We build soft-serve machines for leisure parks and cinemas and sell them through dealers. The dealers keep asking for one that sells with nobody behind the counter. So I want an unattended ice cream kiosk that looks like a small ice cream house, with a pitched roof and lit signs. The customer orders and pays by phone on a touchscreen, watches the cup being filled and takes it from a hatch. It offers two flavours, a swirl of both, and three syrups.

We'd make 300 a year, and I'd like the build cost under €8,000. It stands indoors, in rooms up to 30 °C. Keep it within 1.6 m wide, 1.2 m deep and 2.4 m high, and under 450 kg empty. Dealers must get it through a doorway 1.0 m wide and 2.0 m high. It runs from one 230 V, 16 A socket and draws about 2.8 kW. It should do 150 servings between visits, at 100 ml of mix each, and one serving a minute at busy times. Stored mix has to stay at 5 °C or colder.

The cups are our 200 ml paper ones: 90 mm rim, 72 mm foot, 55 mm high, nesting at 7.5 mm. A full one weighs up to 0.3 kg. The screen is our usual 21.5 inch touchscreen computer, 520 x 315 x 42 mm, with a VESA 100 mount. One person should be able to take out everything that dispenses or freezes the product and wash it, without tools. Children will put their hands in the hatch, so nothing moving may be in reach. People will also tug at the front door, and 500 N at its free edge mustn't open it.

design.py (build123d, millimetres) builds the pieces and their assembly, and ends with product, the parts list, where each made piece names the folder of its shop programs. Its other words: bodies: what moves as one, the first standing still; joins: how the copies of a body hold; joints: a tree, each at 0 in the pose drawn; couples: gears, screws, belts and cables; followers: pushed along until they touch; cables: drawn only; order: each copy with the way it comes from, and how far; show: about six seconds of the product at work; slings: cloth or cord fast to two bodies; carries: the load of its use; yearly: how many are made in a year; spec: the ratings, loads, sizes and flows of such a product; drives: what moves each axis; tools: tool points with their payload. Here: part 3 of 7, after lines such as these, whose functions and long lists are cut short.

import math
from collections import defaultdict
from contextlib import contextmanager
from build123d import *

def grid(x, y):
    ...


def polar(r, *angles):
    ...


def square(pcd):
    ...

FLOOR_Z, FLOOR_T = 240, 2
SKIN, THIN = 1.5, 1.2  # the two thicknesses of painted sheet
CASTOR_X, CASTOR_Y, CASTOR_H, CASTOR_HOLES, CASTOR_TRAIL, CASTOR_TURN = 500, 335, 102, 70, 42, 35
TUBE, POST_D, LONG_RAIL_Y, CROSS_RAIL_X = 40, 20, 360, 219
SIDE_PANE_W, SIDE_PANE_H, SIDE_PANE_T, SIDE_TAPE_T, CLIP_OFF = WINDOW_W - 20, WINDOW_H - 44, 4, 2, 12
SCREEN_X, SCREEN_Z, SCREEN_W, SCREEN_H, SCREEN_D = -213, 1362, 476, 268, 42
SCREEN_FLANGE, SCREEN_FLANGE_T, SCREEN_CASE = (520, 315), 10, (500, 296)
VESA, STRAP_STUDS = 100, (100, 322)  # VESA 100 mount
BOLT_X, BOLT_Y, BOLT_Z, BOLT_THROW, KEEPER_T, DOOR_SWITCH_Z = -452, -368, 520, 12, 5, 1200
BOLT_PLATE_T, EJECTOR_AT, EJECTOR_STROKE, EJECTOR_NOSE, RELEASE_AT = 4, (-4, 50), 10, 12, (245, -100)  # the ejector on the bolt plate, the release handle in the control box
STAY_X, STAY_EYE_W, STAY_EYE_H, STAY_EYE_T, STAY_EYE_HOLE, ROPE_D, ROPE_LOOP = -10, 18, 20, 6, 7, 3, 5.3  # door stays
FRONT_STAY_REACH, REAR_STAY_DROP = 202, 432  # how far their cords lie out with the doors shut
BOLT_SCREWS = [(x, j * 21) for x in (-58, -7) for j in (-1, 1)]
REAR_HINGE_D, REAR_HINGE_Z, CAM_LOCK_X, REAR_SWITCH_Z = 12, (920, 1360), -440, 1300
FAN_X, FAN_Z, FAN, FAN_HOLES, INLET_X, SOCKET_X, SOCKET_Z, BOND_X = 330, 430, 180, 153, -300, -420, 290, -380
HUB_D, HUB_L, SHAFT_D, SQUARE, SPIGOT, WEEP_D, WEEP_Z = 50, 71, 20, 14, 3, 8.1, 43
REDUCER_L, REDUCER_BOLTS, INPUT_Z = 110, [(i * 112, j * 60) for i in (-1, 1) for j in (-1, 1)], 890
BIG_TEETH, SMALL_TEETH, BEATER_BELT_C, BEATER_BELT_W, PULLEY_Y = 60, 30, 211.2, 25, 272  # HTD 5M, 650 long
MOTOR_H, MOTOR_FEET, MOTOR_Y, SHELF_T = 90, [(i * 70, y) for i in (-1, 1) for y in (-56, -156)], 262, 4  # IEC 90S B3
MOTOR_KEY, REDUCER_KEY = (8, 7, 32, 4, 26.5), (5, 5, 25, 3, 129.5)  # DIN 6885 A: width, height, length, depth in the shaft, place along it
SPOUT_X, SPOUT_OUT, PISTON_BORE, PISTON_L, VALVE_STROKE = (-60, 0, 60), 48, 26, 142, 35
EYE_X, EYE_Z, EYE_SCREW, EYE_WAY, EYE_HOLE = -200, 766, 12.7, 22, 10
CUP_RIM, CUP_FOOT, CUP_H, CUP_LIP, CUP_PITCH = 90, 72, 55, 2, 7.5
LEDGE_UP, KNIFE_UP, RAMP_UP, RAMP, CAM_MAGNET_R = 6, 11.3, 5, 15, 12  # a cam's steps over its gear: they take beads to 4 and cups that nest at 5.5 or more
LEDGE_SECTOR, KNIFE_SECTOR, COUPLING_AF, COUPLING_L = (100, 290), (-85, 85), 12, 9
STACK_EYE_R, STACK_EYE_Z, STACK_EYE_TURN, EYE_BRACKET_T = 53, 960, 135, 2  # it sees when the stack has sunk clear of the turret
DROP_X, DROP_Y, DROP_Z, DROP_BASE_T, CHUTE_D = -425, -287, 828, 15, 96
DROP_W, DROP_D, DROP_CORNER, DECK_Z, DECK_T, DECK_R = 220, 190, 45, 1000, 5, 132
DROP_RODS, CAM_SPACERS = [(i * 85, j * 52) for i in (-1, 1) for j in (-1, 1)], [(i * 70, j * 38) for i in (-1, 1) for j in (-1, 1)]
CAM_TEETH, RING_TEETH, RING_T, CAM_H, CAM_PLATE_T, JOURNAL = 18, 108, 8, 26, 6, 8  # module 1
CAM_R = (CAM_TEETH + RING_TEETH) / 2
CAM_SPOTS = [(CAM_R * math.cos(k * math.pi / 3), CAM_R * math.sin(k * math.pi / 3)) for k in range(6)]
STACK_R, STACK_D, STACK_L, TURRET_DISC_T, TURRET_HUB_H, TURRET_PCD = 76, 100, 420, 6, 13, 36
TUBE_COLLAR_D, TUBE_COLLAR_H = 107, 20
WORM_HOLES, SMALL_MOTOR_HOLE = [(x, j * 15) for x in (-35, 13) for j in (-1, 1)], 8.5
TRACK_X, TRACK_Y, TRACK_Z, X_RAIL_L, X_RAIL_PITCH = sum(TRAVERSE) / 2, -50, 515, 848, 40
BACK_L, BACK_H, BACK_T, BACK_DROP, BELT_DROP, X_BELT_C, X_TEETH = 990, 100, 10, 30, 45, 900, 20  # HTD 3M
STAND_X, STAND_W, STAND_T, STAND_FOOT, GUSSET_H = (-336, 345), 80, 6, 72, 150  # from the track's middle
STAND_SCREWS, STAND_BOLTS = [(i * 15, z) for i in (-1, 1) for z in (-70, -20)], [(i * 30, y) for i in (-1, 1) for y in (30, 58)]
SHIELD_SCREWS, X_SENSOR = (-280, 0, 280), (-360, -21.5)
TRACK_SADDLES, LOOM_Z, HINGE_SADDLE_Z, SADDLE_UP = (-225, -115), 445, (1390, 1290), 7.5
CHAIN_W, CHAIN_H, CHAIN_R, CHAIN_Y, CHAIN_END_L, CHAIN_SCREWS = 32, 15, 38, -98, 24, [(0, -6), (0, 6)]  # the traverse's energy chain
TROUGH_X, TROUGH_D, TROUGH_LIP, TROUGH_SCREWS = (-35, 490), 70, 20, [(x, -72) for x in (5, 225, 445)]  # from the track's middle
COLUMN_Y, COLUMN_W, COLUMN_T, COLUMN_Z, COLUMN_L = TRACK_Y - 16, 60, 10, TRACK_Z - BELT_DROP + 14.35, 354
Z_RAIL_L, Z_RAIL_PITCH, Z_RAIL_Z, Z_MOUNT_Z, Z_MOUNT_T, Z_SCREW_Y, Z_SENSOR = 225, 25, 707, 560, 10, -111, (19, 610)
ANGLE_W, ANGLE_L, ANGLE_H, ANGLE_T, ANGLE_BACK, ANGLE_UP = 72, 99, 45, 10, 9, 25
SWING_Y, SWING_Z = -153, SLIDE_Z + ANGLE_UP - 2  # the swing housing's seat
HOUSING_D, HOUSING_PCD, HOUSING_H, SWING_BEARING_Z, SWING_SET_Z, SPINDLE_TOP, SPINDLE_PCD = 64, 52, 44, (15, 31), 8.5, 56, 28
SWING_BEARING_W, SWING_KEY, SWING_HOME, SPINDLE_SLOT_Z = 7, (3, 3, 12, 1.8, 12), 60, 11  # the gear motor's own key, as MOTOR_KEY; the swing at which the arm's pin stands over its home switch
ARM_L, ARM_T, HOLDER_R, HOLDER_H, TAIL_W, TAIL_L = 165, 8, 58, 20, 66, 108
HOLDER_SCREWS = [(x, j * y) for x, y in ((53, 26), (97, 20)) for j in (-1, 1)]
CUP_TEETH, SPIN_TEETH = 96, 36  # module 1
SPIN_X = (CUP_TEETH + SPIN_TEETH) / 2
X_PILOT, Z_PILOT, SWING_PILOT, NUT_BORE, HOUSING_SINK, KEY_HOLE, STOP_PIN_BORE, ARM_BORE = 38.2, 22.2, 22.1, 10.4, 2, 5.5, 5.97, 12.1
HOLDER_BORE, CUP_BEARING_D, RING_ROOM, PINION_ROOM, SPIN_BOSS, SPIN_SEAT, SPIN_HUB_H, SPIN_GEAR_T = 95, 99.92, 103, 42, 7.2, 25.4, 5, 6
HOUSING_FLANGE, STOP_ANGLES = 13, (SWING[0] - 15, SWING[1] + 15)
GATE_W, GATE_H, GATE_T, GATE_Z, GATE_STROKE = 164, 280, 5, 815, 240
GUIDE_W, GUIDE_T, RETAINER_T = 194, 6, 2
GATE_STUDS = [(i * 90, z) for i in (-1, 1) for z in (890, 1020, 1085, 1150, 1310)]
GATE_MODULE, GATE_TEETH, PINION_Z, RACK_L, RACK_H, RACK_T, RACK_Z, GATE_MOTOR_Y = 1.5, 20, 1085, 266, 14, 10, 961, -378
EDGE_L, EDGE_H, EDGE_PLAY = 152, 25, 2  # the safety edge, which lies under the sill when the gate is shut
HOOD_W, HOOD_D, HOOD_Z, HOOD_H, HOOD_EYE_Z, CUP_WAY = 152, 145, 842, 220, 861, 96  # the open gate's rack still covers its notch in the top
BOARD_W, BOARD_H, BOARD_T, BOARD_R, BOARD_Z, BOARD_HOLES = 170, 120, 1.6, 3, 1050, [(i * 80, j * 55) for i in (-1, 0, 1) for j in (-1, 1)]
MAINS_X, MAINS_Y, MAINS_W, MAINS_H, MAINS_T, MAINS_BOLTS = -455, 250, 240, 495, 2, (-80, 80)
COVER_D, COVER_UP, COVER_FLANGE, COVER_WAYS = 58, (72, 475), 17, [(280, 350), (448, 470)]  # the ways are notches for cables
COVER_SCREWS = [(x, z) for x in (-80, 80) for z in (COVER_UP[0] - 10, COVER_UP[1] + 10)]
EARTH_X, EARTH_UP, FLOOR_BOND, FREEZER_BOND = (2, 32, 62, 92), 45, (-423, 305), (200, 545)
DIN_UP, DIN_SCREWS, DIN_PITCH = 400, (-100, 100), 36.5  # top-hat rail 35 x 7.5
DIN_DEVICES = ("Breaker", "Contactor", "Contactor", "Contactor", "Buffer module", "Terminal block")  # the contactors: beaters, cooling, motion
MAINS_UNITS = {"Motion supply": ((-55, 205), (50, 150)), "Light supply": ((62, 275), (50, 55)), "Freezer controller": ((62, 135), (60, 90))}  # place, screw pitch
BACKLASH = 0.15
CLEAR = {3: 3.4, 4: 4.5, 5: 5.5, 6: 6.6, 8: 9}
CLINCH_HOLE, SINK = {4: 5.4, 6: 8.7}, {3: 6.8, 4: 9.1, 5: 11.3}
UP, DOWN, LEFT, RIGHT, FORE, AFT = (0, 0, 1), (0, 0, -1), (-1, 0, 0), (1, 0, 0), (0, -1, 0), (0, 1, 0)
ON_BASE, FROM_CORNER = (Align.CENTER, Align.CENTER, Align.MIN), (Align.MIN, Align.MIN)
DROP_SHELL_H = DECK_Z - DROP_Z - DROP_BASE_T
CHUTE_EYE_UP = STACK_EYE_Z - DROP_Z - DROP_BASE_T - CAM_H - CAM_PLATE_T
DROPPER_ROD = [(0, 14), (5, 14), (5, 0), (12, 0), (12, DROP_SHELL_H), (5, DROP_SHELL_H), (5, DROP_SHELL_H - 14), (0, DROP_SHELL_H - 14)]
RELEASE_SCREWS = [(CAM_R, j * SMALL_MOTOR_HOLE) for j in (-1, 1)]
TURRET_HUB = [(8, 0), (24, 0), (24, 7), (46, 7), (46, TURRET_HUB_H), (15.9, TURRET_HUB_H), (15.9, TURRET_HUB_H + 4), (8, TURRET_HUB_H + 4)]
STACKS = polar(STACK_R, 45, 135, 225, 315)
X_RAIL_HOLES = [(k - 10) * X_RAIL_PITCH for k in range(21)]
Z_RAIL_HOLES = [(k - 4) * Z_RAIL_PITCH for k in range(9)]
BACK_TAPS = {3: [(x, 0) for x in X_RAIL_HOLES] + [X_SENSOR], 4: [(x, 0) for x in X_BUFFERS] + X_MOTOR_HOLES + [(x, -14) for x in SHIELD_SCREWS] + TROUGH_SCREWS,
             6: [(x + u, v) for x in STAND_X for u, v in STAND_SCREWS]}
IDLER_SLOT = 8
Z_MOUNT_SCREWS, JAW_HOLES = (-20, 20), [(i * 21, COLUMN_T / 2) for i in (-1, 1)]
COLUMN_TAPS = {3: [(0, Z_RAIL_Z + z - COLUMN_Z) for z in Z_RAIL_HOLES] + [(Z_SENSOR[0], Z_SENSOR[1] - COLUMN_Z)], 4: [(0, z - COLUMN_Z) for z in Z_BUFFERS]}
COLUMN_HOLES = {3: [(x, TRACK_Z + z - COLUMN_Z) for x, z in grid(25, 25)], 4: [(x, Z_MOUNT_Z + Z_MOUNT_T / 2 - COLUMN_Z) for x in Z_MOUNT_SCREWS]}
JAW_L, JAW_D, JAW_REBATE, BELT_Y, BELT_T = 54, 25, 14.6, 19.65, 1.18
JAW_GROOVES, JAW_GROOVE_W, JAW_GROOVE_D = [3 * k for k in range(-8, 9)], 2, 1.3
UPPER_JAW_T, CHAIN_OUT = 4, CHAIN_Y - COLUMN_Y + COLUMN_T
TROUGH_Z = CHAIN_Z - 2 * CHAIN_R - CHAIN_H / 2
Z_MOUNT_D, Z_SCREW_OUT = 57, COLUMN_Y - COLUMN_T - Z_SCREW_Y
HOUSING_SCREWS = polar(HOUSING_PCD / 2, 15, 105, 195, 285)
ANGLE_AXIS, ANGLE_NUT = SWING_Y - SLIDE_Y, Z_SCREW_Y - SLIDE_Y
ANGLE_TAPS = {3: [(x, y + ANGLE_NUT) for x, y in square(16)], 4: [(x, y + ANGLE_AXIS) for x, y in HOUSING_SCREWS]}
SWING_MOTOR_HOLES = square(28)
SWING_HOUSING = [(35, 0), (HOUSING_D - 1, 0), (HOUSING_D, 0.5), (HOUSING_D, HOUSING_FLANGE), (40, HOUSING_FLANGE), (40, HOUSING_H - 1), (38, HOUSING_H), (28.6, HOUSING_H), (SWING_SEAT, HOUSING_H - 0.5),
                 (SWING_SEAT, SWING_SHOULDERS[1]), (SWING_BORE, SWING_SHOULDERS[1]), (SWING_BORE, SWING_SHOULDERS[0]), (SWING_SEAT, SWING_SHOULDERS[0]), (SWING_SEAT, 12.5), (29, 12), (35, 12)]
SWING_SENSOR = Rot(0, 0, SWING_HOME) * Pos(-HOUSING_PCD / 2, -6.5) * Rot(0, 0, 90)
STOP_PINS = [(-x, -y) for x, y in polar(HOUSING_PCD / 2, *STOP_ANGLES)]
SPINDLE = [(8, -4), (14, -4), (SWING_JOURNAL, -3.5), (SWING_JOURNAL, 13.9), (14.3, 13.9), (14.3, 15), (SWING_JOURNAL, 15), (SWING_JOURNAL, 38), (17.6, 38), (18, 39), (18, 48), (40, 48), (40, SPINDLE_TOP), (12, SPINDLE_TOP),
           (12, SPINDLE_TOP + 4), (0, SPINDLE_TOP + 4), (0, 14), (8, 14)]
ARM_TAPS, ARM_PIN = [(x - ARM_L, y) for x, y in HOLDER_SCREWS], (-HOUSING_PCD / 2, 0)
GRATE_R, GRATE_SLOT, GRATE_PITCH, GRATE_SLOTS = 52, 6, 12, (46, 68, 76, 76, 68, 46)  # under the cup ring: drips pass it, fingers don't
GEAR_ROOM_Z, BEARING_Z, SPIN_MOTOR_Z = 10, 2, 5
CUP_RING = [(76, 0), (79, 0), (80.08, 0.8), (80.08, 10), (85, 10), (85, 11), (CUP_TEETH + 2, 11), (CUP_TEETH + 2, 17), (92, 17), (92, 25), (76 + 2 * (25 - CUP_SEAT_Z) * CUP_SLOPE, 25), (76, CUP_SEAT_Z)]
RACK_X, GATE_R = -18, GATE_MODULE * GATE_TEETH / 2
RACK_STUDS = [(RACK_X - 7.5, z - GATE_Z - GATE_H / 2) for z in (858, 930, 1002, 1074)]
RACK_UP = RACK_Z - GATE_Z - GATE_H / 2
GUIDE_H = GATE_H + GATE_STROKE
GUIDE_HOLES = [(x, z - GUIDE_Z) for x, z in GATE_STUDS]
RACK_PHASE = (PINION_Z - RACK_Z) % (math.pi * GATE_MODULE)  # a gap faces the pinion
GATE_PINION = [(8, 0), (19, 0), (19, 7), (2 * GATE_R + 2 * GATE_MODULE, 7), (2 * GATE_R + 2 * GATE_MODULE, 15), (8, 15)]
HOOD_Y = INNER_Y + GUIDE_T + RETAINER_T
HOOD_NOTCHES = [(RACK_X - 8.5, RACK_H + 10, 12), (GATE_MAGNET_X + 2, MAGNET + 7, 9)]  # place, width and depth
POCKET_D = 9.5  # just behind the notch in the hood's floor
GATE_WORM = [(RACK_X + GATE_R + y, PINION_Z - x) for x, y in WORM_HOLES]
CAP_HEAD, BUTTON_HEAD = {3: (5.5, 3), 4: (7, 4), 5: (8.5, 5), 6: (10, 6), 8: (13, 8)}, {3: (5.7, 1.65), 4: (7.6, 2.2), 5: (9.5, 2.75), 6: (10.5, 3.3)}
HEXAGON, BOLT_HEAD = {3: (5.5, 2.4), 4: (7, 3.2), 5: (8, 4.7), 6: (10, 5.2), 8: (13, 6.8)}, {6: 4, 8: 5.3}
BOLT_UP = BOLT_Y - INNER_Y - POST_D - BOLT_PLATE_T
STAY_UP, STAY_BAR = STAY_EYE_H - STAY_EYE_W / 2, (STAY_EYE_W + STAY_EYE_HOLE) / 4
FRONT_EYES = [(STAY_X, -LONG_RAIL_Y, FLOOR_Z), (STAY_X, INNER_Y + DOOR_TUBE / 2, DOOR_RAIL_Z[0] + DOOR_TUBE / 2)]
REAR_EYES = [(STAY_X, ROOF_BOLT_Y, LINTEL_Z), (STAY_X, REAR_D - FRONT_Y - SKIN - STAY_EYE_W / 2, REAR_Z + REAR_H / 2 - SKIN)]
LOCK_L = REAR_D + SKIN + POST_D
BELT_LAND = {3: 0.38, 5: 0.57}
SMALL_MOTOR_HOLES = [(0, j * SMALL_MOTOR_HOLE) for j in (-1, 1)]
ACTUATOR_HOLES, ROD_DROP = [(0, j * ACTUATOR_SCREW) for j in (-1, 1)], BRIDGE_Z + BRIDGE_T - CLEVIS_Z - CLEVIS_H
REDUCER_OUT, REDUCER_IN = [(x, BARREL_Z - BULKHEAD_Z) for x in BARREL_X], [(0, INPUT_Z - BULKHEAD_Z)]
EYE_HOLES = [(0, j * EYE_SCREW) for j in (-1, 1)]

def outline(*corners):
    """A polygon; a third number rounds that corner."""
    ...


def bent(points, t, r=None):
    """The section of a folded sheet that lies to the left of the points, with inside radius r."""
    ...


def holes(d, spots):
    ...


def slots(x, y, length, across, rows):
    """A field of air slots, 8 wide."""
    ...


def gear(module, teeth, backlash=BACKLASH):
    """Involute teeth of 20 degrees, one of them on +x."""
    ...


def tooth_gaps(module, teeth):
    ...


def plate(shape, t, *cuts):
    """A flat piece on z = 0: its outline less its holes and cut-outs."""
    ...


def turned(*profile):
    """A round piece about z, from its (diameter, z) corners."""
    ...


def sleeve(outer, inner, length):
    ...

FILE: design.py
def make_dropper_rod():
    return turned(*DROPPER_ROD)


def make_ring_gear():
    return plate(gear(1, RING_TEETH), RING_T, Circle(CHUTE_D / 2))


def small_socket():
    """The hole for the flatted 4 mm shaft of a 25 mm gear motor."""
    with BuildSketch() as socket:
        Circle(2.1)
        with Locations((2.6, 0)):
            Rectangle(2, 5, mode=Mode.SUBTRACT)
    return socket.sketch


def cam_body():
    """The ledge on -x carries the stack; in a turn the knife goes over the lowest rim and its ramp pushes that cup off."""
    core, reach, floor = CAM_R - CUP_RIM / 2 - 1.5, CAM_R - CUP_RIM / 2 + 2, RING_T + 0.3
    sector = lambda a, b: outline((0, 0), *polar(1.5 * reach, a, (2 * a + b) / 3, (a + 2 * b) / 3, b))
    ledge, knife = sector(*LEDGE_SECTOR), sector(*KNIFE_SECTOR)
    with BuildPart() as cam:
        extrude(Plane.XY.offset(floor) * knife, amount=KNIFE_UP, dir=UP)
        split(bisect_by=Plane.XY.offset(floor + RAMP_UP).rotated((RAMP, 0, 0)))
        extrude(Plane.XY.offset(floor + LEDGE_UP) * ledge, amount=2, dir=DOWN)
        Cylinder(reach, CAM_H, align=ON_BASE, mode=Mode.INTERSECT)
        extrude(Rot(0, 0, 180 / CAM_TEETH) * gear(1, CAM_TEETH, 0.3), amount=floor, dir=UP)
        with Locations((0, 0, floor)):
            Cylinder(core, CAM_H - 0.5 - floor, align=ON_BASE)
        with Locations((0, 0, -10)):
            Cylinder(JOURNAL / 2 - 0.15, 10, align=ON_BASE)
    return cam.part


def make_drive_cam():
    """The motor's hexagon coupling turns it, and is its upper bearing."""
    with BuildPart() as cam:
        add(cam_body())
        with BuildSketch(Plane.XY.offset(CAM_H)):
            RegularPolygon(COUPLING_AF / 2 + 0.15, 6, major_radius=False, rotation=30)
        extrude(amount=-COUPLING_L - 1.5, mode=Mode.SUBTRACT)
    return cam.part


def make_scroll_cam():
    with BuildPart() as cam:
        add(cam_body())
        Cylinder(JOURNAL / 2 - 0.15, CAM_H + 3, align=ON_BASE)
        extrude(Plane.XY.offset(CAM_H - 0.5) * holes(6.3, [(0, -CAM_MAGNET_R)]), amount=-3, mode=Mode.SUBTRACT)
    return cam.part


def make_cam_plate():
    blank = plate(RectangleRounded(156, 140, 22), CAM_PLATE_T, Circle(CHUTE_D / 2), holes(JOURNAL, CAM_SPOTS), holes(CLEAR[4], CAM_SPACERS))
    with BuildPart() as part:
        add(blank)
        with Locations(*[Plane((x, y, 0), z_dir=DOWN) for x, y in RELEASE_SCREWS]):
            CounterSinkHole(CLEAR[3] / 2, SINK[3] / 2, counter_sink_angle=90)
    return part.part


def make_cup_chute():
    with BuildPart() as chute:
        add(sleeve(STACK_D, CHUTE_D, DROP_SHELL_H - CAM_H - CAM_PLATE_T - 1))
        extrude(Plane.YZ * holes(EYE_HOLE, [(0, CHUTE_EYE_UP)]), amount=STACK_D, mode=Mode.SUBTRACT)
    return chute.part


def make_eye_bracket():
    return plate(outline((-9, -19, 3), (9, -19, 3), (9, DECK_Z - STACK_EYE_Z), (-9, DECK_Z - STACK_EYE_Z)), EYE_BRACKET_T, Circle(EYE_HOLE / 2), holes(CLEAR[3], EYE_HOLES))


def make_turret_hub():
    with BuildPart() as hub:
        add(turned(*TURRET_HUB))
        extrude(Plane.XY.offset(7) * holes(4, polar(TURRET_PCD / 2, 0, 90, 180, 270)), amount=6, mode=Mode.SUBTRACT)
        with Locations(Plane((0, 0, 3.5), z_dir=RIGHT)):
            Cylinder(2, 13, align=ON_BASE, mode=Mode.SUBTRACT)
    return hub.part


def make_thrust_washer():
    return plate(Circle(12), 1, Circle(4.5))


def make_turret_disc():
    return plate(Circle(DECK_R - 1), TURRET_DISC_T, holes(STACK_D + 0.3, STACKS), Circle(8), holes(CLEAR[4], polar(TURRET_PCD / 2, 0, 90, 180, 270)))


def make_cup_tube():
    return sleeve(STACK_D, CHUTE_D, STACK_L)


def make_tube_collar():
    return plate(Circle(TUBE_COLLAR_D / 2), TUBE_COLLAR_H, Circle(STACK_D / 2 + 0.15))


# ---- Handler ----

def make_back_plate():
    """It carries the traverse's rail, motor and idler; its origin lies behind the rail's middle."""
    with BuildSketch() as bores:
        with Locations((-X_BELT_C / 2, -BELT_DROP)):
            Circle(X_PILOT / 2)
        with Locations((X_BELT_C / 2, -BELT_DROP)):
            SlotCenterToCenter(IDLER_SLOT, CLEAR[5])
    return plate(Pos(0, -BACK_DROP) * Rectangle(BACK_L, BACK_H), BACK_T, bores.sketch, *[holes(d, spots) for d, spots in BACK_TAPS.items()])


def make_track_stand():
    """Its origin is on the floor, under the back plate's rear face."""
    with BuildPart() as stand:
        with BuildSketch(Plane.YZ):
            add(bent([(-STAND_FOOT, 0), (STAND_T, 0), (STAND_T, TRACK_Z - FLOOR_Z - 8)], STAND_T))
        extrude(amount=STAND_W / 2, both=True)
        extrude(holes(CLEAR[6], [(x, -y) for x, y in STAND_BOLTS]), amount=STAND_T, mode=Mode.SUBTRACT)
        extrude(Plane.XZ * holes(CLEAR[6], [(x, TRACK_Z - FLOOR_Z + z) for x, z in STAND_SCREWS]), amount=-STAND_T, mode=Mode.SUBTRACT)
    return stand.part


def make_stand_gusset():
    return plate(outline((6 - STAND_FOOT, STAND_T), (-8, STAND_T), (0, STAND_T + 8), (0, GUSSET_H), (-6, GUSSET_H), (6 - STAND_FOOT, STAND_T + 6)), STAND_T)


def make_drip_shield():
    with BuildPart() as shield:
        with BuildSketch(Plane.YZ):
            add(bent([(-BACK_T - 14, 24), (0, 24), (0, -24)], 1))
        extrude(amount=SHIELD_SCREWS[-1] + 12, both=True)
        extrude(Plane.XZ * holes(CLEAR[4], [(x, -14) for x in SHIELD_SCREWS]), amount=-1, mode=Mode.SUBTRACT)
    return shield.part


def make_chain_trough():
    """The chain's lower run lies in it; its origin is that of the track, on the back plate's face."""
    floor, top = TROUGH_Z - SKIN - TRACK_Z, TROUGH_SCREWS[0][1] + 7
    with BuildPart() as trough:
        with BuildSketch(Plane.YZ.offset(TROUGH_X[0])):
            add(bent([(-TROUGH_D, floor + TROUGH_LIP), (-TROUGH_D, floor), (0, floor), (0, top)], SKIN))
        extrude(amount=TROUGH_X[1] - TROUGH_X[0])
        extrude(Plane.XZ * holes(CLEAR[4], TROUGH_SCREWS), amount=SKIN, mode=Mode.SUBTRACT)
        extrude(Plane.XY.offset(floor) * holes(CLEAR[3], [(x, y + CHAIN_Y - TRACK_Y) for x, y in CHAIN_SCREWS]), amount=SKIN, mode=Mode.SUBTRACT)
    return trough.part

def make_lift_column():
    blank = plate(Rectangle(COLUMN_W, COLUMN_L, align=(Align.CENTER, Align.MIN)), COLUMN_T, *[holes(d, spots) for d, spots in COLUMN_TAPS.items()],
                  *[holes(CLEAR[d], spots) for d, spots in COLUMN_HOLES.items()])
    with BuildPart() as column:
        add(blank)
        extrude(Plane.XZ * holes(4, JAW_HOLES), amount=13, dir=AFT, mode=Mode.SUBTRACT)
    return column.part


def make_upper_jaw():
    """Its tongue tows the energy chain."""
    x, u, y = JAW_L / 2, CHAIN_END_L / 2 + 2, CHAIN_OUT - CHAIN_W / 2
    half = [(x, JAW_D), (x, -4, 2), (u, -4, 2), (u, y, 3)]
    return plate(outline(*half, *[(-c[0], *c[1:]) for c in half[::-1]]), UPPER_JAW_T, holes(CLEAR[4], JAW_HOLES), holes(3, [(x, y + CHAIN_OUT) for x, y in CHAIN_SCREWS]))


def make_lower_jaw():
    """Its rebate takes the belt, and its grooves the belt's teeth."""
    blank = plate(Rectangle(JAW_L, JAW_D, align=(Align.CENTER, Align.MIN)), 6, holes(CLEAR[4], JAW_HOLES))
    with BuildPart() as jaw:
        add(blank)
        with Locations((0, JAW_REBATE + 10, 6 - BELT_T)):
            Box(JAW_L, 20, BELT_T, align=ON_BASE, mode=Mode.SUBTRACT)
        with BuildSketch(Plane.XY.offset(6)):
            with Locations(*[(x, JAW_REBATE + 9) for x in JAW_GROOVES]):
                RectangleRounded(JAW_GROOVE_W, 20, 0.75)
        extrude(amount=-BELT_T - JAW_GROOVE_D, mode=Mode.SUBTRACT)
    return jaw.part


def make_lift_motor_mount():
    """Its rear edge lies on the column; NEMA 17 face."""
    blank = plate(Pos(0, -Z_MOUNT_D / 2) * Rectangle(COLUMN_W, Z_MOUNT_D), Z_MOUNT_T, holes(Z_PILOT, [(0, -Z_SCREW_OUT)]), holes(CLEAR[3], [(x, y - Z_SCREW_OUT) for x, y in grid(31, 31)]))
    with BuildPart() as mount:
        add(blank)
        extrude(Plane.XZ * holes(4, [(x, Z_MOUNT_T / 2) for x in Z_MOUNT_SCREWS]), amount=14, mode=Mode.SUBTRACT)
    return mount.part


def make_lift_bracket():
    """An angle: its origin is the middle of the carriage's face."""
    with BuildPart() as angle:
        with BuildSketch(Plane.YZ):
            Polygon((0, ANGLE_UP), (-ANGLE_L, ANGLE_UP), (-ANGLE_L, ANGLE_UP - ANGLE_T), (-ANGLE_BACK, ANGLE_UP - ANGLE_T), (-ANGLE_BACK, ANGLE_UP - ANGLE_H), (0, ANGLE_UP - ANGLE_H), align=None)
        extrude(amount=ANGLE_W / 2, both=True)
        with BuildSketch(Plane.XY.offset(ANGLE_UP)):
            add(holes(HOUSING_D + 0.1, [(0, ANGLE_AXIS)]))
        extrude(amount=-HOUSING_SINK, mode=Mode.SUBTRACT)
        with BuildSketch(Plane.XY.offset(ANGLE_UP)):
            add(holes(SWING_PILOT, [(0, ANGLE_AXIS)]))
            add(holes(NUT_BORE, [(0, ANGLE_NUT)]))
            add(holes(CLEAR[3], [(x, y + ANGLE_AXIS) for x, y in SWING_MOTOR_HOLES]))
            for d, spots in ANGLE_TAPS.items():
                add(holes(d, spots))
        extrude(amount=-ANGLE_T, mode=Mode.SUBTRACT)
        extrude(Plane.XZ * holes(CLEAR[3], grid(20, 20)), amount=ANGLE_BACK, mode=Mode.SUBTRACT)
    return angle.part


def make_swing_housing():
    with BuildPart() as housing:
        add(turned(*SWING_HOUSING))
        extrude(holes(CLEAR[4], HOUSING_SCREWS) + holes(STOP_PIN_BORE, STOP_PINS) + SWING_SENSOR * holes(3, [(0, 0)]), amount=HOUSING_FLANGE, mode=Mode.SUBTRACT)
        extrude(Plane.XZ * holes(KEY_HOLE, [(0, SWING_SET_Z)]), amount=HOUSING_D, mode=Mode.SUBTRACT)  # for the key to the set screw
    return housing.part


def make_swing_spindle():
    """The motor's key drives it in the slot; the set screw takes up the play."""
    with BuildPart() as spindle:
        add(turned(*SPINDLE))
        extrude(Plane.XY.offset(48) * holes(4, square(SPINDLE_PCD)), amount=8, mode=Mode.SUBTRACT)
        extrude(Plane.XZ * holes(4, [(0, SWING_SET_Z)]), amount=8, mode=Mode.SUBTRACT)
        with BuildSketch(Plane.XZ):
            SlotOverall(2 * SPINDLE_SLOT_Z, SWING_KEY[0], rotation=90)
        extrude(amount=-8, mode=Mode.SUBTRACT)
    return spindle.part


def arm_outline():
    with BuildSketch() as shape:
        add(outline((22, -22, 21), (22, 22, 21), (-25, 22, 20), (-60, TAIL_W / 2, 20), (-ARM_L, TAIL_W / 2), (-ARM_L, -TAIL_W / 2), (-60, -TAIL_W / 2, 20), (-25, -22, 20)))
        with Locations((-ARM_L, 0)):
            Circle(GRATE_R)
        for k, length in enumerate(GRATE_SLOTS):
            with Locations((-ARM_L, (k - (len(GRATE_SLOTS) - 1) / 2) * GRATE_PITCH)):
                SlotOverall(length, GRATE_SLOT, mode=Mode.SUBTRACT)
    return shape.sketch


def make_swing_arm():
    return plate(arm_outline(), ARM_T, Circle(ARM_BORE / 2), holes(CLEAR[4], square(SPINDLE_PCD)), holes(STOP_PIN_BORE, [ARM_PIN]), holes(28, [(SPIN_X - ARM_L, 0)]), holes(4, ARM_TAPS))


def holder_outline():
    with BuildSketch() as shape:
        Circle(HOLDER_R)
        with Locations((TAIL_L / 2, 0)):
            RectangleRounded(TAIL_L, TAIL_W, 8)
        fillet(shape.vertices().filter_by_position(Axis.X, 30, 55), 8)
    return shape.sketch


def gear_room():
    with BuildSketch() as room:
        Circle(RING_ROOM / 2)
        with Locations((SPIN_X, 0)):
            Circle(PINION_ROOM / 2)
    return room.sketch


def make_cup_holder():
    blank = plate(holder_outline(), HOLDER_H, Circle(HOLDER_BORE / 2), holes(CLEAR[4], HOLDER_SCREWS), holes(SPIN_BOSS, [(SPIN_X, 0)]), holes(CLEAR[3], [(SPIN_X, j * SMALL_MOTOR_HOLE) for j in (-1, 1)]))
    with BuildPart() as holder:
        add(blank)
        extrude(Plane.XY.offset(GEAR_ROOM_Z) * gear_room(), amount=HOLDER_H, mode=Mode.SUBTRACT)
        with Locations((0, 0, BEARING_Z)):
            Cylinder(CUP_BEARING_D / 2, HOLDER_H, align=ON_BASE, mode=Mode.SUBTRACT)
        extrude(holes(SPIN_SEAT, [(SPIN_X, 0)]), amount=SPIN_MOTOR_Z, mode=Mode.SUBTRACT)
    return holder.part


def make_holder_cover():
    return plate(holder_outline(), 3, Circle(46.5), holes(CLEAR[4], HOLDER_SCREWS))


def make_cup_ring():
    with BuildPart() as ring:
        add(turned(*CUP_RING))
        extrude(Plane.XY.offset(11) * tooth_gaps(1, CUP_TEETH), amount=6, dir=UP, mode=Mode.SUBTRACT)
    return ring.part


def make_spin_pinion():
    """It stands on the end of the shaft's flat, and the cover keeps it down."""
    with BuildPart() as pinion:
        Cylinder(SPIN_BOSS / 2 - 0.3, SPIN_HUB_H, align=ON_BASE)
        extrude(Pos(0, 0, SPIN_HUB_H) * Rot(0, 0, 180 / SPIN_TEETH) * gear(1, SPIN_TEETH, 0.3), amount=SPIN_GEAR_T, dir=UP)
        extrude(small_socket(), amount=SPIN_HUB_H + SPIN_GEAR_T, mode=Mode.SUBTRACT)
    return pinion.part


# ---- Pickup gate ----

def make_gate():
    """Its notch takes the safety edge, and the legs beside it meet the guide's end."""
    return plate(RectangleRounded(GATE_W, GATE_H, 2), GATE_T, Pos(0, -GATE_H / 2) * Rectangle(EDGE_L + EDGE_PLAY, 2 * (EDGE_H + EDGE_PLAY)), holes(3, RACK_STUDS))


def make_gate_guide():
    """The ends of its opening stop the gate."""
    return plate(RectangleRounded(GUIDE_W, GUIDE_H + 24, 4), GUIDE_T, Rectangle(GATE_W + 1, GUIDE_H), holes(CLEAR[4], GUIDE_HOLES))


def make_gate_retainer():
    return plate(RectangleRounded(GUIDE_W, GUIDE_H + 24, 4), RETAINER_T, RectangleRounded(GATE_W - 10, GUIDE_H, 3), holes(CLEAR[4], GUIDE_HOLES))


def make_gate_rack():
    """Its pitch line is x = 0 and its teeth point to +x."""
    m, step, flank = GATE_MODULE, math.pi * GATE_MODULE, math.tan(math.radians(20))
    half = lambda x: step / 4 + BACKLASH / 2 + x * flank
    with BuildPart() as rack:
        with BuildSketch():
            with Locations((m - RACK_H / 2, 0)):
                Rectangle(RACK_H, RACK_L)
            with Locations(*[(0, RACK_PHASE + k * step) for k in range(-30, 30)]):
                Polygon((-1.25 * m, -half(-1.25 * m)), (2 * m, -half(2 * m)), (2 * m, half(2 * m)), (-1.25 * m, half(-1.25 * m)), align=None, mode=Mode.SUBTRACT)
            add(holes(3.1, [(x - RACK_X, y - RACK_UP) for x, y in RACK_STUDS]), mode=Mode.SUBTRACT)
        extrude(amount=RACK_T)
    return rack.part


def make_gate_pinion():
    with BuildPart() as pinion:
        add(turned(*GATE_PINION))
        extrude(Plane.XY.offset(7) * tooth_gaps(GATE_MODULE, GATE_TEETH), amount=8, dir=UP, mode=Mode.SUBTRACT)
        extrude(Plane.YZ * holes(4, [(0, 3.5)]), amount=10, mode=Mode.SUBTRACT)
    return pinion.part


def gate_hat(depth, t):
    x = HOOD_W / 2
    return bent([(-GUIDE_W / 2, 0), (-x, 0), (-x, depth), (x, depth), (x, 0), (GUIDE_W / 2, 0)], t)


def make_gate_motor_bracket():
    with BuildPart() as bracket:
        with BuildSketch(Plane.XY.offset(-22)):
            add(gate_hat(GATE_MOTOR_Y - HOOD_Y - 2, 2))
        extrude(amount=110)
        with BuildSketch(Plane.XZ):
            add(holes(CLEAR[4], [(x, z - PINION_Z) for x, z in GATE_WORM + GATE_STUDS if -20 < z - PINION_Z < 85]))
            add(holes(21, [(RACK_X + GATE_R, 0)]))
        extrude(amount=-30, mode=Mode.SUBTRACT)
    return bracket.part


def make_pickup_hood():
    """With its floor and top it keeps hands out of the machine;"""
    with BuildPart() as hood:
        with BuildSketch():
            add(gate_hat(HOOD_D, THIN))
        extrude(amount=HOOD_H - THIN)
        with BuildSketch(Plane.XZ):
            add(holes(CLEAR[4], [(x, z - HOOD_Z) for x, z in GATE_STUDS if z < HOOD_Z + HOOD_H]))
        extrude(amount=-2 * HOOD_D, mode=Mode.SUBTRACT)
        with BuildSketch(Plane.YZ):
            add(holes(CLEAR[3], [(HOOD_D / 2, HOOD_EYE_Z - HOOD_Z + j * EYE_SCREW) for j in (-1, 1)]))
            add(holes(EYE_HOLE, [(HOOD_D / 2, HOOD_EYE_Z - HOOD_Z)]))
        extrude(amount=HOOD_W, mode=Mode.SUBTRACT)
    return hood.part


def make_hood_top():
    """It keeps fingers from the pinion. The rack with the safety edge's lead passes in one notch, the gate's magnet in the other."""
    x, y = HOOD_W / 2 + THIN, HOOD_D + THIN
    return plate(outline((-x, 0.5), (x, 0.5), (x, y, 2 * THIN), (-x, y, 2 * THIN)), THIN, *[Pos(u, 0) * RectangleRounded(w, 2 * deep, 1) for u, w, deep in HOOD_NOTCHES])


def make_hood_floor():
    """The cup rises through it, and the cup ring then fills the hole; drips run past the ring to the tray. The rack passes in the notch."""
    x, y = HOOD_W / 2 + THIN, HOOD_D + THIN
    return plate(outline((-x, 0.5), (x, 0.5), (x, y, 2 * THIN), (-x, y, 2 * THIN)), THIN, holes(CUP_WAY, [(0, SWING_Y - ARM_L - HOOD_Y)]),
                 Pos(RACK_X - 8, 0) * RectangleRounded(RACK_H + 9, 18, 1))


def make_pocket_wall():
    """It closes the gap at the front of the hood's floor from below, so that fingers get no further; the rack comes down into it."""
    x = HOOD_W / 2
    with BuildPart() as wall:
        with BuildSketch():
            add(bent([(-x, 0.5), (-x, POCKET_D), (x, POCKET_D), (x, 0.5)], THIN))
        extrude(amount=HOOD_Z - THIN - GATE_Z)
    return wall.part


def make_pocket_floor():
    """It is welded in tight, level with the end of the gate's guide."""
    x, y = HOOD_W / 2 + THIN, POCKET_D + THIN
    return plate(outline((-x, 0.5), (x, 0.5), (x, y, 2 * THIN), (-x, y, 2 * THIN)), THIN)


# ---- Electrics ----

def make_motion_board():
    return plate(RectangleRounded(BOARD_W, BOARD_H, BOARD_R), BOARD_T, holes(3.2, BOARD_HOLES))


def make_mains_plate():
    """Its gear faces +y, its foot turns to -y."""
    with BuildPart() as part:
        with BuildSketch(Plane.YZ):
            add(bent([(-45, 0), (0, 0), (0, MAINS_H)], MAINS_T))
        extrude(amount=MAINS_W / 2, both=True)
        extrude(holes(CLEAR[6], [(x, -25) for x in MAINS_BOLTS]), amount=MAINS_T, mode=Mode.SUBTRACT)
        with BuildSketch(Plane.XZ):
            add(holes(CLEAR[3], [(x - u, z + v) for (x, z), pitch in MAINS_UNITS.values() for u, v in grid(*pitch)[::3]]))
            add(holes(CLINCH_HOLE[4], [(x, DIN_UP) for x in DIN_SCREWS] + COVER_SCREWS))
            add(holes(4, [(x, EARTH_UP) for x in EARTH_X]))
        extrude(amount=MAINS_T, mode=Mode.SUBTRACT)
    return part.part


def make_mains_cover():
    """It keeps fingers and spilt mix off the terminals; the fronts of the rail's devices stand through its window."""
    low, high = COVER_UP
    with BuildPart() as cover:
        with BuildSketch(Plane.YZ):
            add(bent([(0, high + COVER_FLANGE), (0, high), (COVER_D, high), (COVER_D, low), (0, low), (0, low - COVER_FLANGE)], THIN))
        extrude(amount=MAINS_W / 2, both=True)
        with BuildSketch(Plane.XZ):
            add(holes(CLEAR[4], COVER_SCREWS))
            with Locations((0, DIN_UP)):
                Rectangle(len(DIN_DEVICES) * DIN_PITCH + 1, 45)
        extrude(amount=-COVER_D - THIN, mode=Mode.SUBTRACT)
    return cover.part


def make_cover_end():
    """Its x runs out from the mains plate."""
    x, low, high = COVER_D + THIN, COVER_UP[0] - THIN, COVER_UP[1] + THIN
    ways = [Pos(0, sum(way) / 2) * RectangleRounded(2 * COVER_D - 12, way[1] - way[0], 5) for way in COVER_WAYS]
    return plate(outline((0, low), (x, low, 2 * THIN), (x, high, 2 * THIN), (0, high)), THIN, *ways, slots(x / 2, 175, 36, 1, 10))


# ---- Bought parts ----

def block(x, y, z, *cuts):
    """A box between the limits x, y and z."""
    with BuildPart() as part:
        with Locations((sum(x) / 2, sum(y) / 2, sum(z) / 2)):
            Box(x[1] - x[0], y[1] - y[0], z[1] - z[0])
        for cut in cuts:
            add(cut, mode=Mode.SUBTRACT)
    return part.part


def rods(d, spots, z0, z1):
    return Pos(0, 0, z0) * plate(holes(d, spots), z1 - z0)


def unit(*solids, less=()):
    with BuildPart() as part:
        for solid in solids:
            add(solid)
        for cut in less:
            add(cut, mode=Mode.SUBTRACT)
    return part.part


def keyed(screw, d, top):
    return unit(screw, less=[Pos(0, 0, top - 0.4 * d) * plate(RegularPolygon(0.35 * d, 6), d)])


def make_cap_screw(d, length):
    head, high = CAP_HEAD[d]
    return keyed(turned((0, -length), (d, -length), (d, 0), (head, 0), (head, high), (0, high)), d, high)


def make_button_screw(d, length):
    head, high = BUTTON_HEAD[d]
    return keyed(turned((0, -length), (d, -length), (d, 0), (head, 0), (head * 0.92, high * 0.4), (d * 0.85, high), (0, high)), d, high)


def make_sunk_screw(d, length):
    return keyed(turned((0, -length), (d, -length), (d, -0.62 * d), (2.24 * d, 0), (0, 0)), d, 0)


def make_hex_bolt(d, length):
    return unit(rods(d, [(0, 0)], -length, 0), plate(RegularPolygon(HEXAGON[d][0] / 2, 6, major_radius=False), BOLT_HEAD[d]))


def make_set_screw(d, length):
    return keyed(turned((0, -length), (d, -length), (d, 0), (0, 0)), d, 0)


def make_tapping_screw():
    return turned((0, -13), (0.7, -13), (3.5, -10.2), (3.5, 0), (6.6, 0), (6.6, 1.7), (4.5, 2.9), (0, 2.9))


def make_nut(d):
    return plate(RegularPolygon(HEXAGON[d][0] / 2, 6, major_radius=False), HEXAGON[d][1], Circle(d / 2))


def make_idler_nut():
    return unit(make_nut(5), turned((5, 4.7), (7.5, 4.7), (6.4, 6.2), (5, 6.2)))


def make_clinch_nut(d):
    body, high = {4: (7.9, 2), 6: (11, 4)}[d]
    return turned((d, -0.9), (CLINCH_HOLE[d], -0.9), (CLINCH_HOLE[d], 0), (body, 0), (body, high), (d, high))


def make_head_stud():
    return turned((0, -40), (8, -40), (8, 0), (0, 0))


def make_e_clip():
    return plate(Circle(6), 0.7, Circle(3), Pos(5, 0) * Rectangle(8, 5.2))


def make_hand_screw(length, head=16, high=3.5):
    """Its head is knurled; the flat one clears the cup under the nozzles."""
    return turned((0, -length), (4, -length), (4, 0), (head, 0), (head, high), (0, high))


def make_circlip():
    return plate(Circle(9.5), 1, Circle(7.15), Pos(8, 0) * Rectangle(8, 2))


def make_o_ring():
    with BuildPart() as ring:
        Torus(11.75, 1.5)
    return ring.part


def make_castor_fork():
    """A levelling castor: its plate lies on z = 0, its wheel trails toward -y."""
    yoke = Pos(0, -CASTOR_TRAIL, 31.5 - CASTOR_H) * Rot(0, 90, 0)
    return unit(turned((0, -80), (74, -80), (78, -76), (78, -30), (60, -14), (60, -4), (0, -4)), block((-23, 23), (-CASTOR_TRAIL - 8, 0), (-78, -34)), yoke * rods(40, [(0, 0)], -23, 23),
                turned((0, -92), (52, -92), (52, -80), (0, -80)),
                less=[yoke * (rods(66, [(0, 0)], -15, 15) - rods(12, [(0, 0)], -15, 15)), rods(90, [(0, 0)], -58, -44) & block((-50, 50), (-8, 50), (-58, -44), rods(50, [(0, 0)], -58, -44))])


def make_castor_top():
    return block((-45, 45), (-45, 45), (-4, 0), rods(CLEAR[8], grid(CASTOR_HOLES, CASTOR_HOLES), -4, 0))


def make_castor_wheel():
    return turned((12.2, -14), (56, -14), (63, -9), (63, 9), (56, 14), (12.2, 14))


def make_pane(w, h, t):
    return plate(Rectangle(w, h), t)


def make_pane_clip():
    """Its lip reaches over the glass on +x."""
    high = SIDE_TAPE_T + SIDE_PANE_T
    return block((-7, CLIP_OFF + 8), (-10, 10), (0, high + 3), block((CLIP_OFF, CLIP_OFF + 8), (-10, 10), (0, high)), rods(CLEAR[4], [(0, 0)], 0, high + 3))


def make_screen():
    """Its glass is z = 0."""
    steps = [((SCREEN_W, SCREEN_H), SKIN), (SCREEN_FLANGE, SKIN + SCREEN_FLANGE_T), (SCREEN_CASE, SCREEN_D)]
    return unit(*[block((-w / 2, w / 2), (-h / 2, h / 2), (-deep, -SKIN * (deep > SKIN))) for (w, h), deep in steps], less=[rods(4, grid(VESA, VESA), -SCREEN_D, 8 - SCREEN_D)])


def make_bolt_case():
    way = Pos(0, 0, BOLT_UP) * Rot(0, -90, 0)
    return unit(block((-64, 0), (-27, 27), (0, 2)), block((-64, 0), (-14, 14), (0, 24)),
                less=[rods(CLEAR[4], BOLT_SCREWS, 0, 2), way * rods(10.2, [(0, 0)], 0, 25), way * rods(14.2, [(0, 0)], 25, 29 + BOLT_THROW)])


def make_door_bolt():
    """Its bevel lets the door be pushed shut."""
    bevel = Pos(0, 6, 0) * Rot(90, 0, 0) * plate(outline((4, -BOLT_THROW), (-5, -1), (-5, -BOLT_THROW)), 12)
    return unit(turned((0, -BOLT_THROW), (10, -BOLT_THROW), (10, 25), (14, 25), (14, 29), (0, 29)), less=[bevel])


def make_ejector_case():
    """Its collar's seat is z = 0, and its pin comes out toward -z."""
    return turned((6.2, -EJECTOR_NOSE), (12, -EJECTOR_NOSE), (12, -3), (16, -3), (16, 0), (12, 0), (12, 28), (0, 28), (0, 12), (9.2, 12), (9.2, 8 - EJECTOR_STROKE), (6.2, 8 - EJECTOR_STROKE))


def make_ejector_pin():
    return turned((0, -POST_D), (4, -POST_D), (6, 1 - POST_D), (6, 8), (9, 8), (9, 11), (0, 11))


def make_release_handle():
    return turned((0, -20), (7, -20), (7, -12), (12, -12), (12, 0), (18, 0), (18, 4), (6, 4), (6, 20), (28, 26), (28, 32), (0, 34))


def door_stay(ends, axis, corners):
    """A cord with a spliced loop at each end; the loops lie about the axis."""
    ends = [Vector(end) for end in ends]
    ways = [(Vector(corner) - end).normalized() for end, corner in zip(ends, (corners[0], corners[-1]))]
    with BuildPart() as stay:
        with BuildLine() as path:
            FilletPolyline(ends[0] + ways[0] * 2 * ROPE_LOOP, *corners, ends[1] + ways[1] * 2 * ROPE_LOOP, radius=5 * ROPE_D)
        with BuildSketch(Plane(path.line @ 0, z_dir=path.line % 0)):
            Circle(ROPE_D / 2)
        sweep()
        for end, way in zip(ends, ways):
            with Locations(Plane(end, x_dir=-way, z_dir=axis)):
                Torus(ROPE_LOOP, ROPE_D / 2)
            with Locations(Plane(end + way * ROPE_LOOP, z_dir=way)):
                Cylinder(ROPE_D, 2 * ROPE_LOOP, align=ON_BASE)
    return stay.part


def make_front_stay():
    """Its origin is the foot of the frame's eye."""
    _, y, z = Vector(FRONT_EYES[1]) - Vector(FRONT_EYES[0])
    return door_stay([(-STAY_BAR, 0, STAY_UP), (-STAY_BAR, y, z + STAY_UP)], UP, [(-FRONT_STAY_REACH, 0, STAY_UP), (-FRONT_STAY_REACH, y, z + STAY_UP)])


def make_rear_stay():
    _, y, z = Vector(REAR_EYES[1]) - Vector(REAR_EYES[0])
    return door_stay([(0, 0, -STAY_UP - STAY_BAR), (0, y, z - STAY_UP - STAY_BAR)], RIGHT, [(0, 0, -REAR_STAY_DROP), (0, y, -REAR_STAY_DROP)])


def make_hinge_lower():
    return unit(turned((0, -40), (REAR_HINGE_D, -34), (REAR_HINGE_D, 0), (7, 0), (7, 22), (0, 22)), block((-2, 2), (-REAR_HINGE_D / 2, 0), (-34, 0)))


def make_hinge_upper():
    return unit(turned((7.2, 0), (REAR_HINGE_D, 0), (REAR_HINGE_D, 34), (0, 40), (0, 23), (7.2, 23)), block((-REAR_HINGE_D / 2, -4), (-2, 2), (0, 34)))


def make_lock_barrel():
    return unit(turned((12.2, 1 - LOCK_L), (19, 1 - LOCK_L), (19, 0), (23, 0), (22, 3), (12.2, 3)), less=[block((i * 10 - 2, i * 10 + 2), (-10, 10), (-LOCK_L, 0)) for i in (-1, 1)])


def make_lock_plug():
    return unit(rods(12, [(0, 0)], -LOCK_L, 3), block((-4, 4), (-4, 4), (-LOCK_L - 2, -LOCK_L)), less=[rods(4, [(0, 0)], -LOCK_L - 2, 9 - LOCK_L), block((-0.8, 0.8), (-4, 4), (-8, 3))])


def make_lock_nut():
    return plate(RegularPolygon(11.5, 6, major_radius=False), 4, Circle(9.5))


def make_lock_cam():
    return plate(Pos(18, 0) * SlotOverall(56, 18), 2, Rectangle(8.1, 8.1))


def make_fan():
    half = FAN / 2
    blades = [Rot(0, 0, a) * Pos(52, 0, 32) * Rot(35, 0, 0) * block((-32, 35), (-20, 20), (-1, 1)) for a in range(0, 360, 72)]
    return unit(block((-half, half), (-half, half), (0, 65), rods(FAN - 8, [(0, 0)], 0, 65), rods(4, grid(FAN_HOLES, FAN_HOLES), 0, 12)), rods(60, [(0, 0)], 4, 60), *blades)


def make_fan_guard():
    with BuildPart() as guard:
        with BuildSketch():
            for r in range(FAN // 2 - 4, 10, -9):
                Circle(r + 1)
                Circle(r - 1, mode=Mode.SUBTRACT)
            for angle in (45, 135):
                Rectangle(FAN_HOLES * math.sqrt(2), 2, rotation=angle)
            with Locations(*grid(FAN_HOLES, FAN_HOLES)):
                Circle(4.5)
                Circle(CLEAR[4] / 2, mode=Mode.SUBTRACT)
        extrude(amount=2)
    return guard.part


def make_mains_inlet():
    return unit(turned((0, -12), (20, -12), (20, 0), (30, 0), (30, 4), (26, 4), (26, 18), (21, 18), (21, 2), (0, 2)), rods(3, polar(5.5, 90, 210, 330), 2, 14))


def make_inlet_nut():
    return plate(RegularPolygon(13, 6, major_radius=False), 5, Circle(10))


def make_grommet(hole, bore, rim, panel=SKIN):
    return turned((bore, -panel - 2), (rim, -panel - 2), (rim, -panel), (hole, -panel), (hole, 0), (rim, 0), (rim, 2), (bore, 2))


def make_cable_saddle():
    """The loom runs along x, through its tie."""
    tie = Pos(0, 0, SADDLE_UP) * Rot(0, 90, 0)
    return unit(block((-8, 8), (-8, 8), (0, 3.5)), tie * rods(12, [(0, 0)], -2, 2), less=[tie * rods(9, [(0, 0)], -2, 2)])


def make_chain_end():
    """The chain runs along x; a tie round its comb grips the leads."""
    x, y = CHAIN_END_L / 2, CHAIN_W / 2
    return block((-x, x), (-y, y), (0, CHAIN_H), block((-x, x), (3.5 - y, y - 3.5), (2, CHAIN_H)), rods(CLEAR[3], CHAIN_SCREWS, 0, 2))


def make_cable_gland():
    return unit(turned((0, -8), (12, -8), (12, 5.5), (16.7, 5.5), (16.7, 16), (12, 22), (0, 22)), plate(RegularPolygon(7.5, 6, major_radius=False), 3.5), less=[rods(6.5, [(0, 0)], -8, 22)])


def make_gland_nut():
    return plate(RegularPolygon(9, 6, major_radius=False), 6, Circle(6))


def make_earth_lug():
    barrel = Pos(4, 0, 2.1) * Rot(0, 90, 0)
    return unit(plate(Pos(1.5, 0) * SlotOverall(11, 8), 1.6, Circle(2.15)), barrel * rods(4.1, [(0, 0)], 1, 10), less=[barrel * rods(2.6, [(0, 0)], 3.5, 10)])


def make_lamp(length, width):
    return plate(Rectangle(length, width), 4)


def flatted(d, z0, z1, flat, length):
    """A motor's shaft with a flat on +x."""
    return unit(rods(d, [(0, 0)], z0, z1), less=[block((flat - d / 2, d), (-d, d), (z1 - length, z1))])


def make_parallel_key(key):
    return plate(SlotOverall(key[2], key[0]), key[1])


def key_seat(d, key):
    """Where the key lies in a shaft about z."""
    return Pos(d / 2 - key[3], 0, key[4]) * Rot(0, 90, 0)


def keyed_shaft(d, z0, z1, key):
    """Its keyway is P9, tight on the key."""
    return unit(rods(d, [(0, 0)], z0, z1), less=[key_seat(d, key) * plate(SlotOverall(key[2], key[0] - 0.03), key[1])])


def keyway(d, key):
    return block((0, d / 2 - key[3] + key[1] + 0.3), (-key[0] / 2, key[0] / 2), (0, 50))


def profile_rail(w, h, length, spots, play=0.0):
    x, waist = w / 2 + play, w / 2 - 1.1 + play
    half = [(x, -play), (x, h * 0.45), (waist, h * 0.58), (waist, h * 0.68), (x, h * 0.8), (x, h + play)]
    with BuildPart() as rail:
        with BuildSketch(Plane.YZ):
            Polygon(*half, *[(-y, z) for y, z in half[::-1]], align=None)
        extrude(amount=length / 2, both=True)
        if spots:
            with Locations(*[(s, 0, h) for s in spots]):
                CounterBoreHole(1.75, 3, 4.5)
    return rail.part


def make_traverse_rail():
    return profile_rail(15, 10, X_RAIL_L, X_RAIL_HOLES)


def make_traverse_carriage():
    return block((-29.4, 29.4), (-16, 16), (4, 16), profile_rail(15, 10, 60, (), 0.15), rods(3, grid(25, 25), 11.5, 16))


def make_lift_rail():
    return profile_rail(12, 8, Z_RAIL_L, Z_RAIL_HOLES)


def make_lift_carriage():
    return block((-22.7, 22.7), (-13.5, 13.5), (3, 13), profile_rail(12, 8, 50, (), 0.15), rods(3, grid(20, 20), 9.5, 13))


def make_traverse_motor():
    """NEMA 23 with its encoder."""
    corners = [Rot(0, 0, a) * block((18.6, 30), (18.6, 30), (-76, -5)) for a in range(0, 360, 90)]
    return unit(Pos(0, 0, -76) * plate(RectangleRounded(56.4, 56.4, 4), 76), rods(38.1, [(0, 0)], 0, 1.6), less=[*corners, rods(5.1, grid(47.14, 47.14), -5, 0), rods(8.2, [(0, 0)], -30, 2)])


def make_traverse_shaft():
    return flatted(8, -30, 24, 7.5, 20)


def pulley(teeth, pitch, bore, hub, hub_l, face, set_screw=0):
    """A flanged HTD pulley; the hub's end is z = 0."""
    d, rim = teeth * pitch / math.pi - BELT_LAND[pitch] * 2, 0.4 * pitch
    z0, z1 = hub_l + rim, hub_l + rim + face
    grooves = Pos(0, 0, z0) * plate(holes(0.62 * pitch, polar(d / 2 - 0.1 * pitch, *[360 * k / teeth for k in range(teeth)])), face)
    body = turned((bore, 0), *[(hub, 0), (hub, hub_l)] * (hub_l > 0), (d + 4.6, hub_l), (d + 4.6, z0), (d, z0), (d, z1), (d + 4.6, z1), (d + 4.6, z1 + rim), (bore, z1 + rim))
    return unit(body, less=[grooves, Pos(0, 0, hub_l / 2) * Rot(0, 90, 0) * rods(set_screw, [(0, 0)], 0, hub)] if set_screw else [grooves])


def belt(teeth, pitch, centres, width, back):
    """A belt round two pulleys, the first at the origin; its teeth aren't drawn"""
    def loop(grow):
        r1, r2 = (n * pitch / (2 * math.pi) + grow for n in teeth)
        a = math.degrees(math.acos((r1 - r2) / centres))
        (x1, y1), (x2, y2) = polar(r1, a)[0], polar(r2, a)[0]
        with BuildSketch() as shape:
            with BuildLine():
                ThreePointArc((x1, y1), (-r1, 0), (x1, -y1))
                Line((x1, -y1), (centres + x2, -y2))
                ThreePointArc((centres + x2, -y2), (centres + r2, 0), (centres + x2, y2))
                Line((centres + x2, y2), (x1, y1))
            make_face()
        return shape.sketch
    return plate(loop(back), width, loop(-BELT_LAND[pitch]))


def make_traverse_pulley():
    return pulley(X_TEETH, 3, 8, 16, 7.5, 10.3, 4)


def make_idler():
    return pulley(X_TEETH, 3, 8.1, 0, 0, 10.3)


def make_idler_sleeve():
    return sleeve(8, 5.2, 13.2)


def make_traverse_belt():
    return belt((X_TEETH, X_TEETH), 3, X_BELT_C, 9, BELT_T - BELT_LAND[3])


def make_reducer_pulley():
    return unit(pulley(BIG_TEETH, 5, 15, 40, 12, BEATER_BELT_W + 2, 6), less=[keyway(15, REDUCER_KEY)])


def make_motor_pulley():
    return unit(pulley(SMALL_TEETH, 5, 24, 42, 12, BEATER_BELT_W + 2, 6), less=[keyway(24, MOTOR_KEY)])


def make_beater_belt():
    return belt((BIG_TEETH, SMALL_TEETH), 5, BEATER_BELT_C, BEATER_BELT_W, 1.1)

def make_lift_motor():
    return unit(Pos(0, 0, -48) * plate(RectangleRounded(42.3, 42.3, 5), 48), rods(22, [(0, 0)], 0, 2), less=[rods(3, grid(31, 31), -4.5, 0), rods(8.2, [(0, 0)], -20, 2)])


def make_lift_screw():
    return turned((0, -20), (8, -20), (8, 270), (0, 270))


def make_lift_nut():
    return unit(turned((8.1, -13.5), (10.2, -13.5), (10.2, -3.5), (22, -3.5), (22, 0), (10.2, 0), (10.2, 1.5), (8.1, 1.5)), less=[rods(3.5, square(16), -3.5, 0)])


def make_swing_motor():
    return unit(turned((0, -110.5), (33, -110.5), (33, -96.5), (35.8, -96.5), (35.8, -39.5), (36, -39.5), (36, 0), (22, 0), (22, 2.5), (8.2, 2.5), (8.2, -12), (0, -12)), less=[rods(3, SWING_MOTOR_HOLES, -7, 0)])


def make_swing_shaft():
    return keyed_shaft(8, -12, 20, SWING_KEY)


def make_small_motor():
    return unit(turned((0, -54), (24.4, -54), (24.4, -23), (25, -23), (25, 0), (7, 0), (7, 2.5), (4.2, 2.5), (4.2, -8), (0, -8)), less=[rods(3, SMALL_MOTOR_HOLES, -5, 0)])


def make_small_shaft():
    return flatted(4, -8, 14, 3.5, 11)


def make_hex_coupling():
    return unit(plate(RegularPolygon(COUPLING_AF / 2, 6, major_radius=False, rotation=30), COUPLING_L, Circle(2)), less=[Pos(0, 0, COUPLING_L / 2) * Rot(0, 90, 0) * rods(3, [(0, 0)], 0, COUPLING_AF)])


def make_worm_motor():
    return unit(block((-40, 18), (-20, 20), (-33, 0)), rods(13, [(0, 0)], 0, 1), Pos(0, 0, -16.5) * Rot(0, -90, 0) * rods(31.5, [(0, 0)], 40, 100), less=[rods(4, WORM_HOLES, -6, 0), rods(8.2, [(0, 0)], -20, 1)])


def make_worm_shaft():
    return flatted(8, -20, 15, 7, 12)


def make_valve_actuator():
    return unit(plate(RectangleRounded(36, 40, 4), 105), less=[rods(12.2, [(0, 0)], 0, 10), rods(16.4, [(0, 0)], 10, 15 + VALVE_STROKE), rods(4, ACTUATOR_HOLES, 0, 8)])


def make_valve_rod():
    return turned((5, -ROD_DROP), (12, -ROD_DROP), (12, 10), (16, 10), (16, 15), (0, 15), (0, 12 - ROD_DROP), (5, 12 - ROD_DROP))


def make_beater_motor():
    """IEC 90S on feet: its shaft's shoulder is z = 0, its feet lie at y = -90."""
    fins = [Rot(0, 0, a) * block((70, 86), (-1.5, 1.5), (-190, -25)) for a in range(45, 196, 15)]
    return unit(turned((0, -255), (150, -255), (172, -240), (172, -190), (146, -190), (146, -12), (70, 0), (24.2, 0), (24.2, -60), (0, -60)), *fins, block((55, 135), (-35, 45), (-130, -35)),
                *[block((i * 65 - 20, i * 65 + 20), (-MOTOR_H, 10 - MOTOR_H), (-170, -42)) for i in (-1, 1)], *[block((i * 50 - 5, i * 50 + 5), (-MOTOR_H, -45), (-170, -42)) for i in (-1, 1)],
                less=[Rot(90, 0, 0) * rods(10, MOTOR_FEET, MOTOR_H - 10, MOTOR_H)])


def make_beater_motor_shaft():
    return keyed_shaft(24, -60, 50, MOTOR_KEY)


def make_reducer_case():
    return unit(plate(RectangleRounded(250, 150, 10), 10), plate(RectangleRounded(196, 170, 40), REDUCER_L),
                less=[rods(CLEAR[8], REDUCER_BOLTS, 0, 10), rods(30.2, REDUCER_OUT, 0, 60), rods(15.2, REDUCER_IN, 30, REDUCER_L), rods(118, REDUCER_IN, 39, 60.1)])


def make_reducer_input():
    return unit(keyed_shaft(15, 30, 150, REDUCER_KEY), rods(116, [(0, 0)], 40, 60))


def make_reducer_output():
    return unit(rods(30, [(0, 0)], 3, 60), less=[block((-SQUARE / 2 - 0.1, SQUARE / 2 + 0.1), (-SQUARE / 2 - 0.1, SQUARE / 2 + 0.1), (3, 30))])


CONDENSING_UNIT_W = 350  # frame width, across the air
CONDENSING_UNIT_D = 440  # frame depth, along the air
CONDENSING_UNIT_H = 290  # height
CONDENSING_UNIT_HX = 320  # between the mounting holes across the air
CONDENSING_UNIT_HY = 380  # between the mounting holes along the air
CONDENSING_UNIT_HOLE = 8.5  # mounting hole
CONDENSING_UNIT_COIL = 88  # condenser's depth
CONDENSING_UNIT_FAN = 254  # fan diameter
CONDENSING_UNIT_POT_A = 220  # compressor pot across the air
CONDENSING_UNIT_POT_B = 170  # compressor pot along the air
CONDENSING_UNIT_POT_H = 220  # compressor pot's height
CONDENSING_UNIT_SUCTION = 9.5  # suction tube
CONDENSING_UNIT_LIQUID = 6.4  # liquid tube
SHROUD_Y = 8 + CONDENSING_UNIT_COIL - CONDENSING_UNIT_D / 2  # the condenser's back
COOLER_FAN_Y, POT_Y = SHROUD_Y + 30, SHROUD_Y + 104 + CONDENSING_UNIT_POT_B / 2
POT_BOX_Y, POT_BOX_Z = POT_Y + CONDENSING_UNIT_POT_B / 2 + 6, 160  # the compressor's terminal box


def condensing_unit_helper(points, d):
    with BuildPart() as pipe:
        with BuildLine() as path:
            FilletPolyline(*points, radius=12)
        with BuildSketch(Plane(path.line @ 0, z_dir=path.line % 0)):
            Circle(d / 2)
        sweep(path=path.line)
    return pipe.part
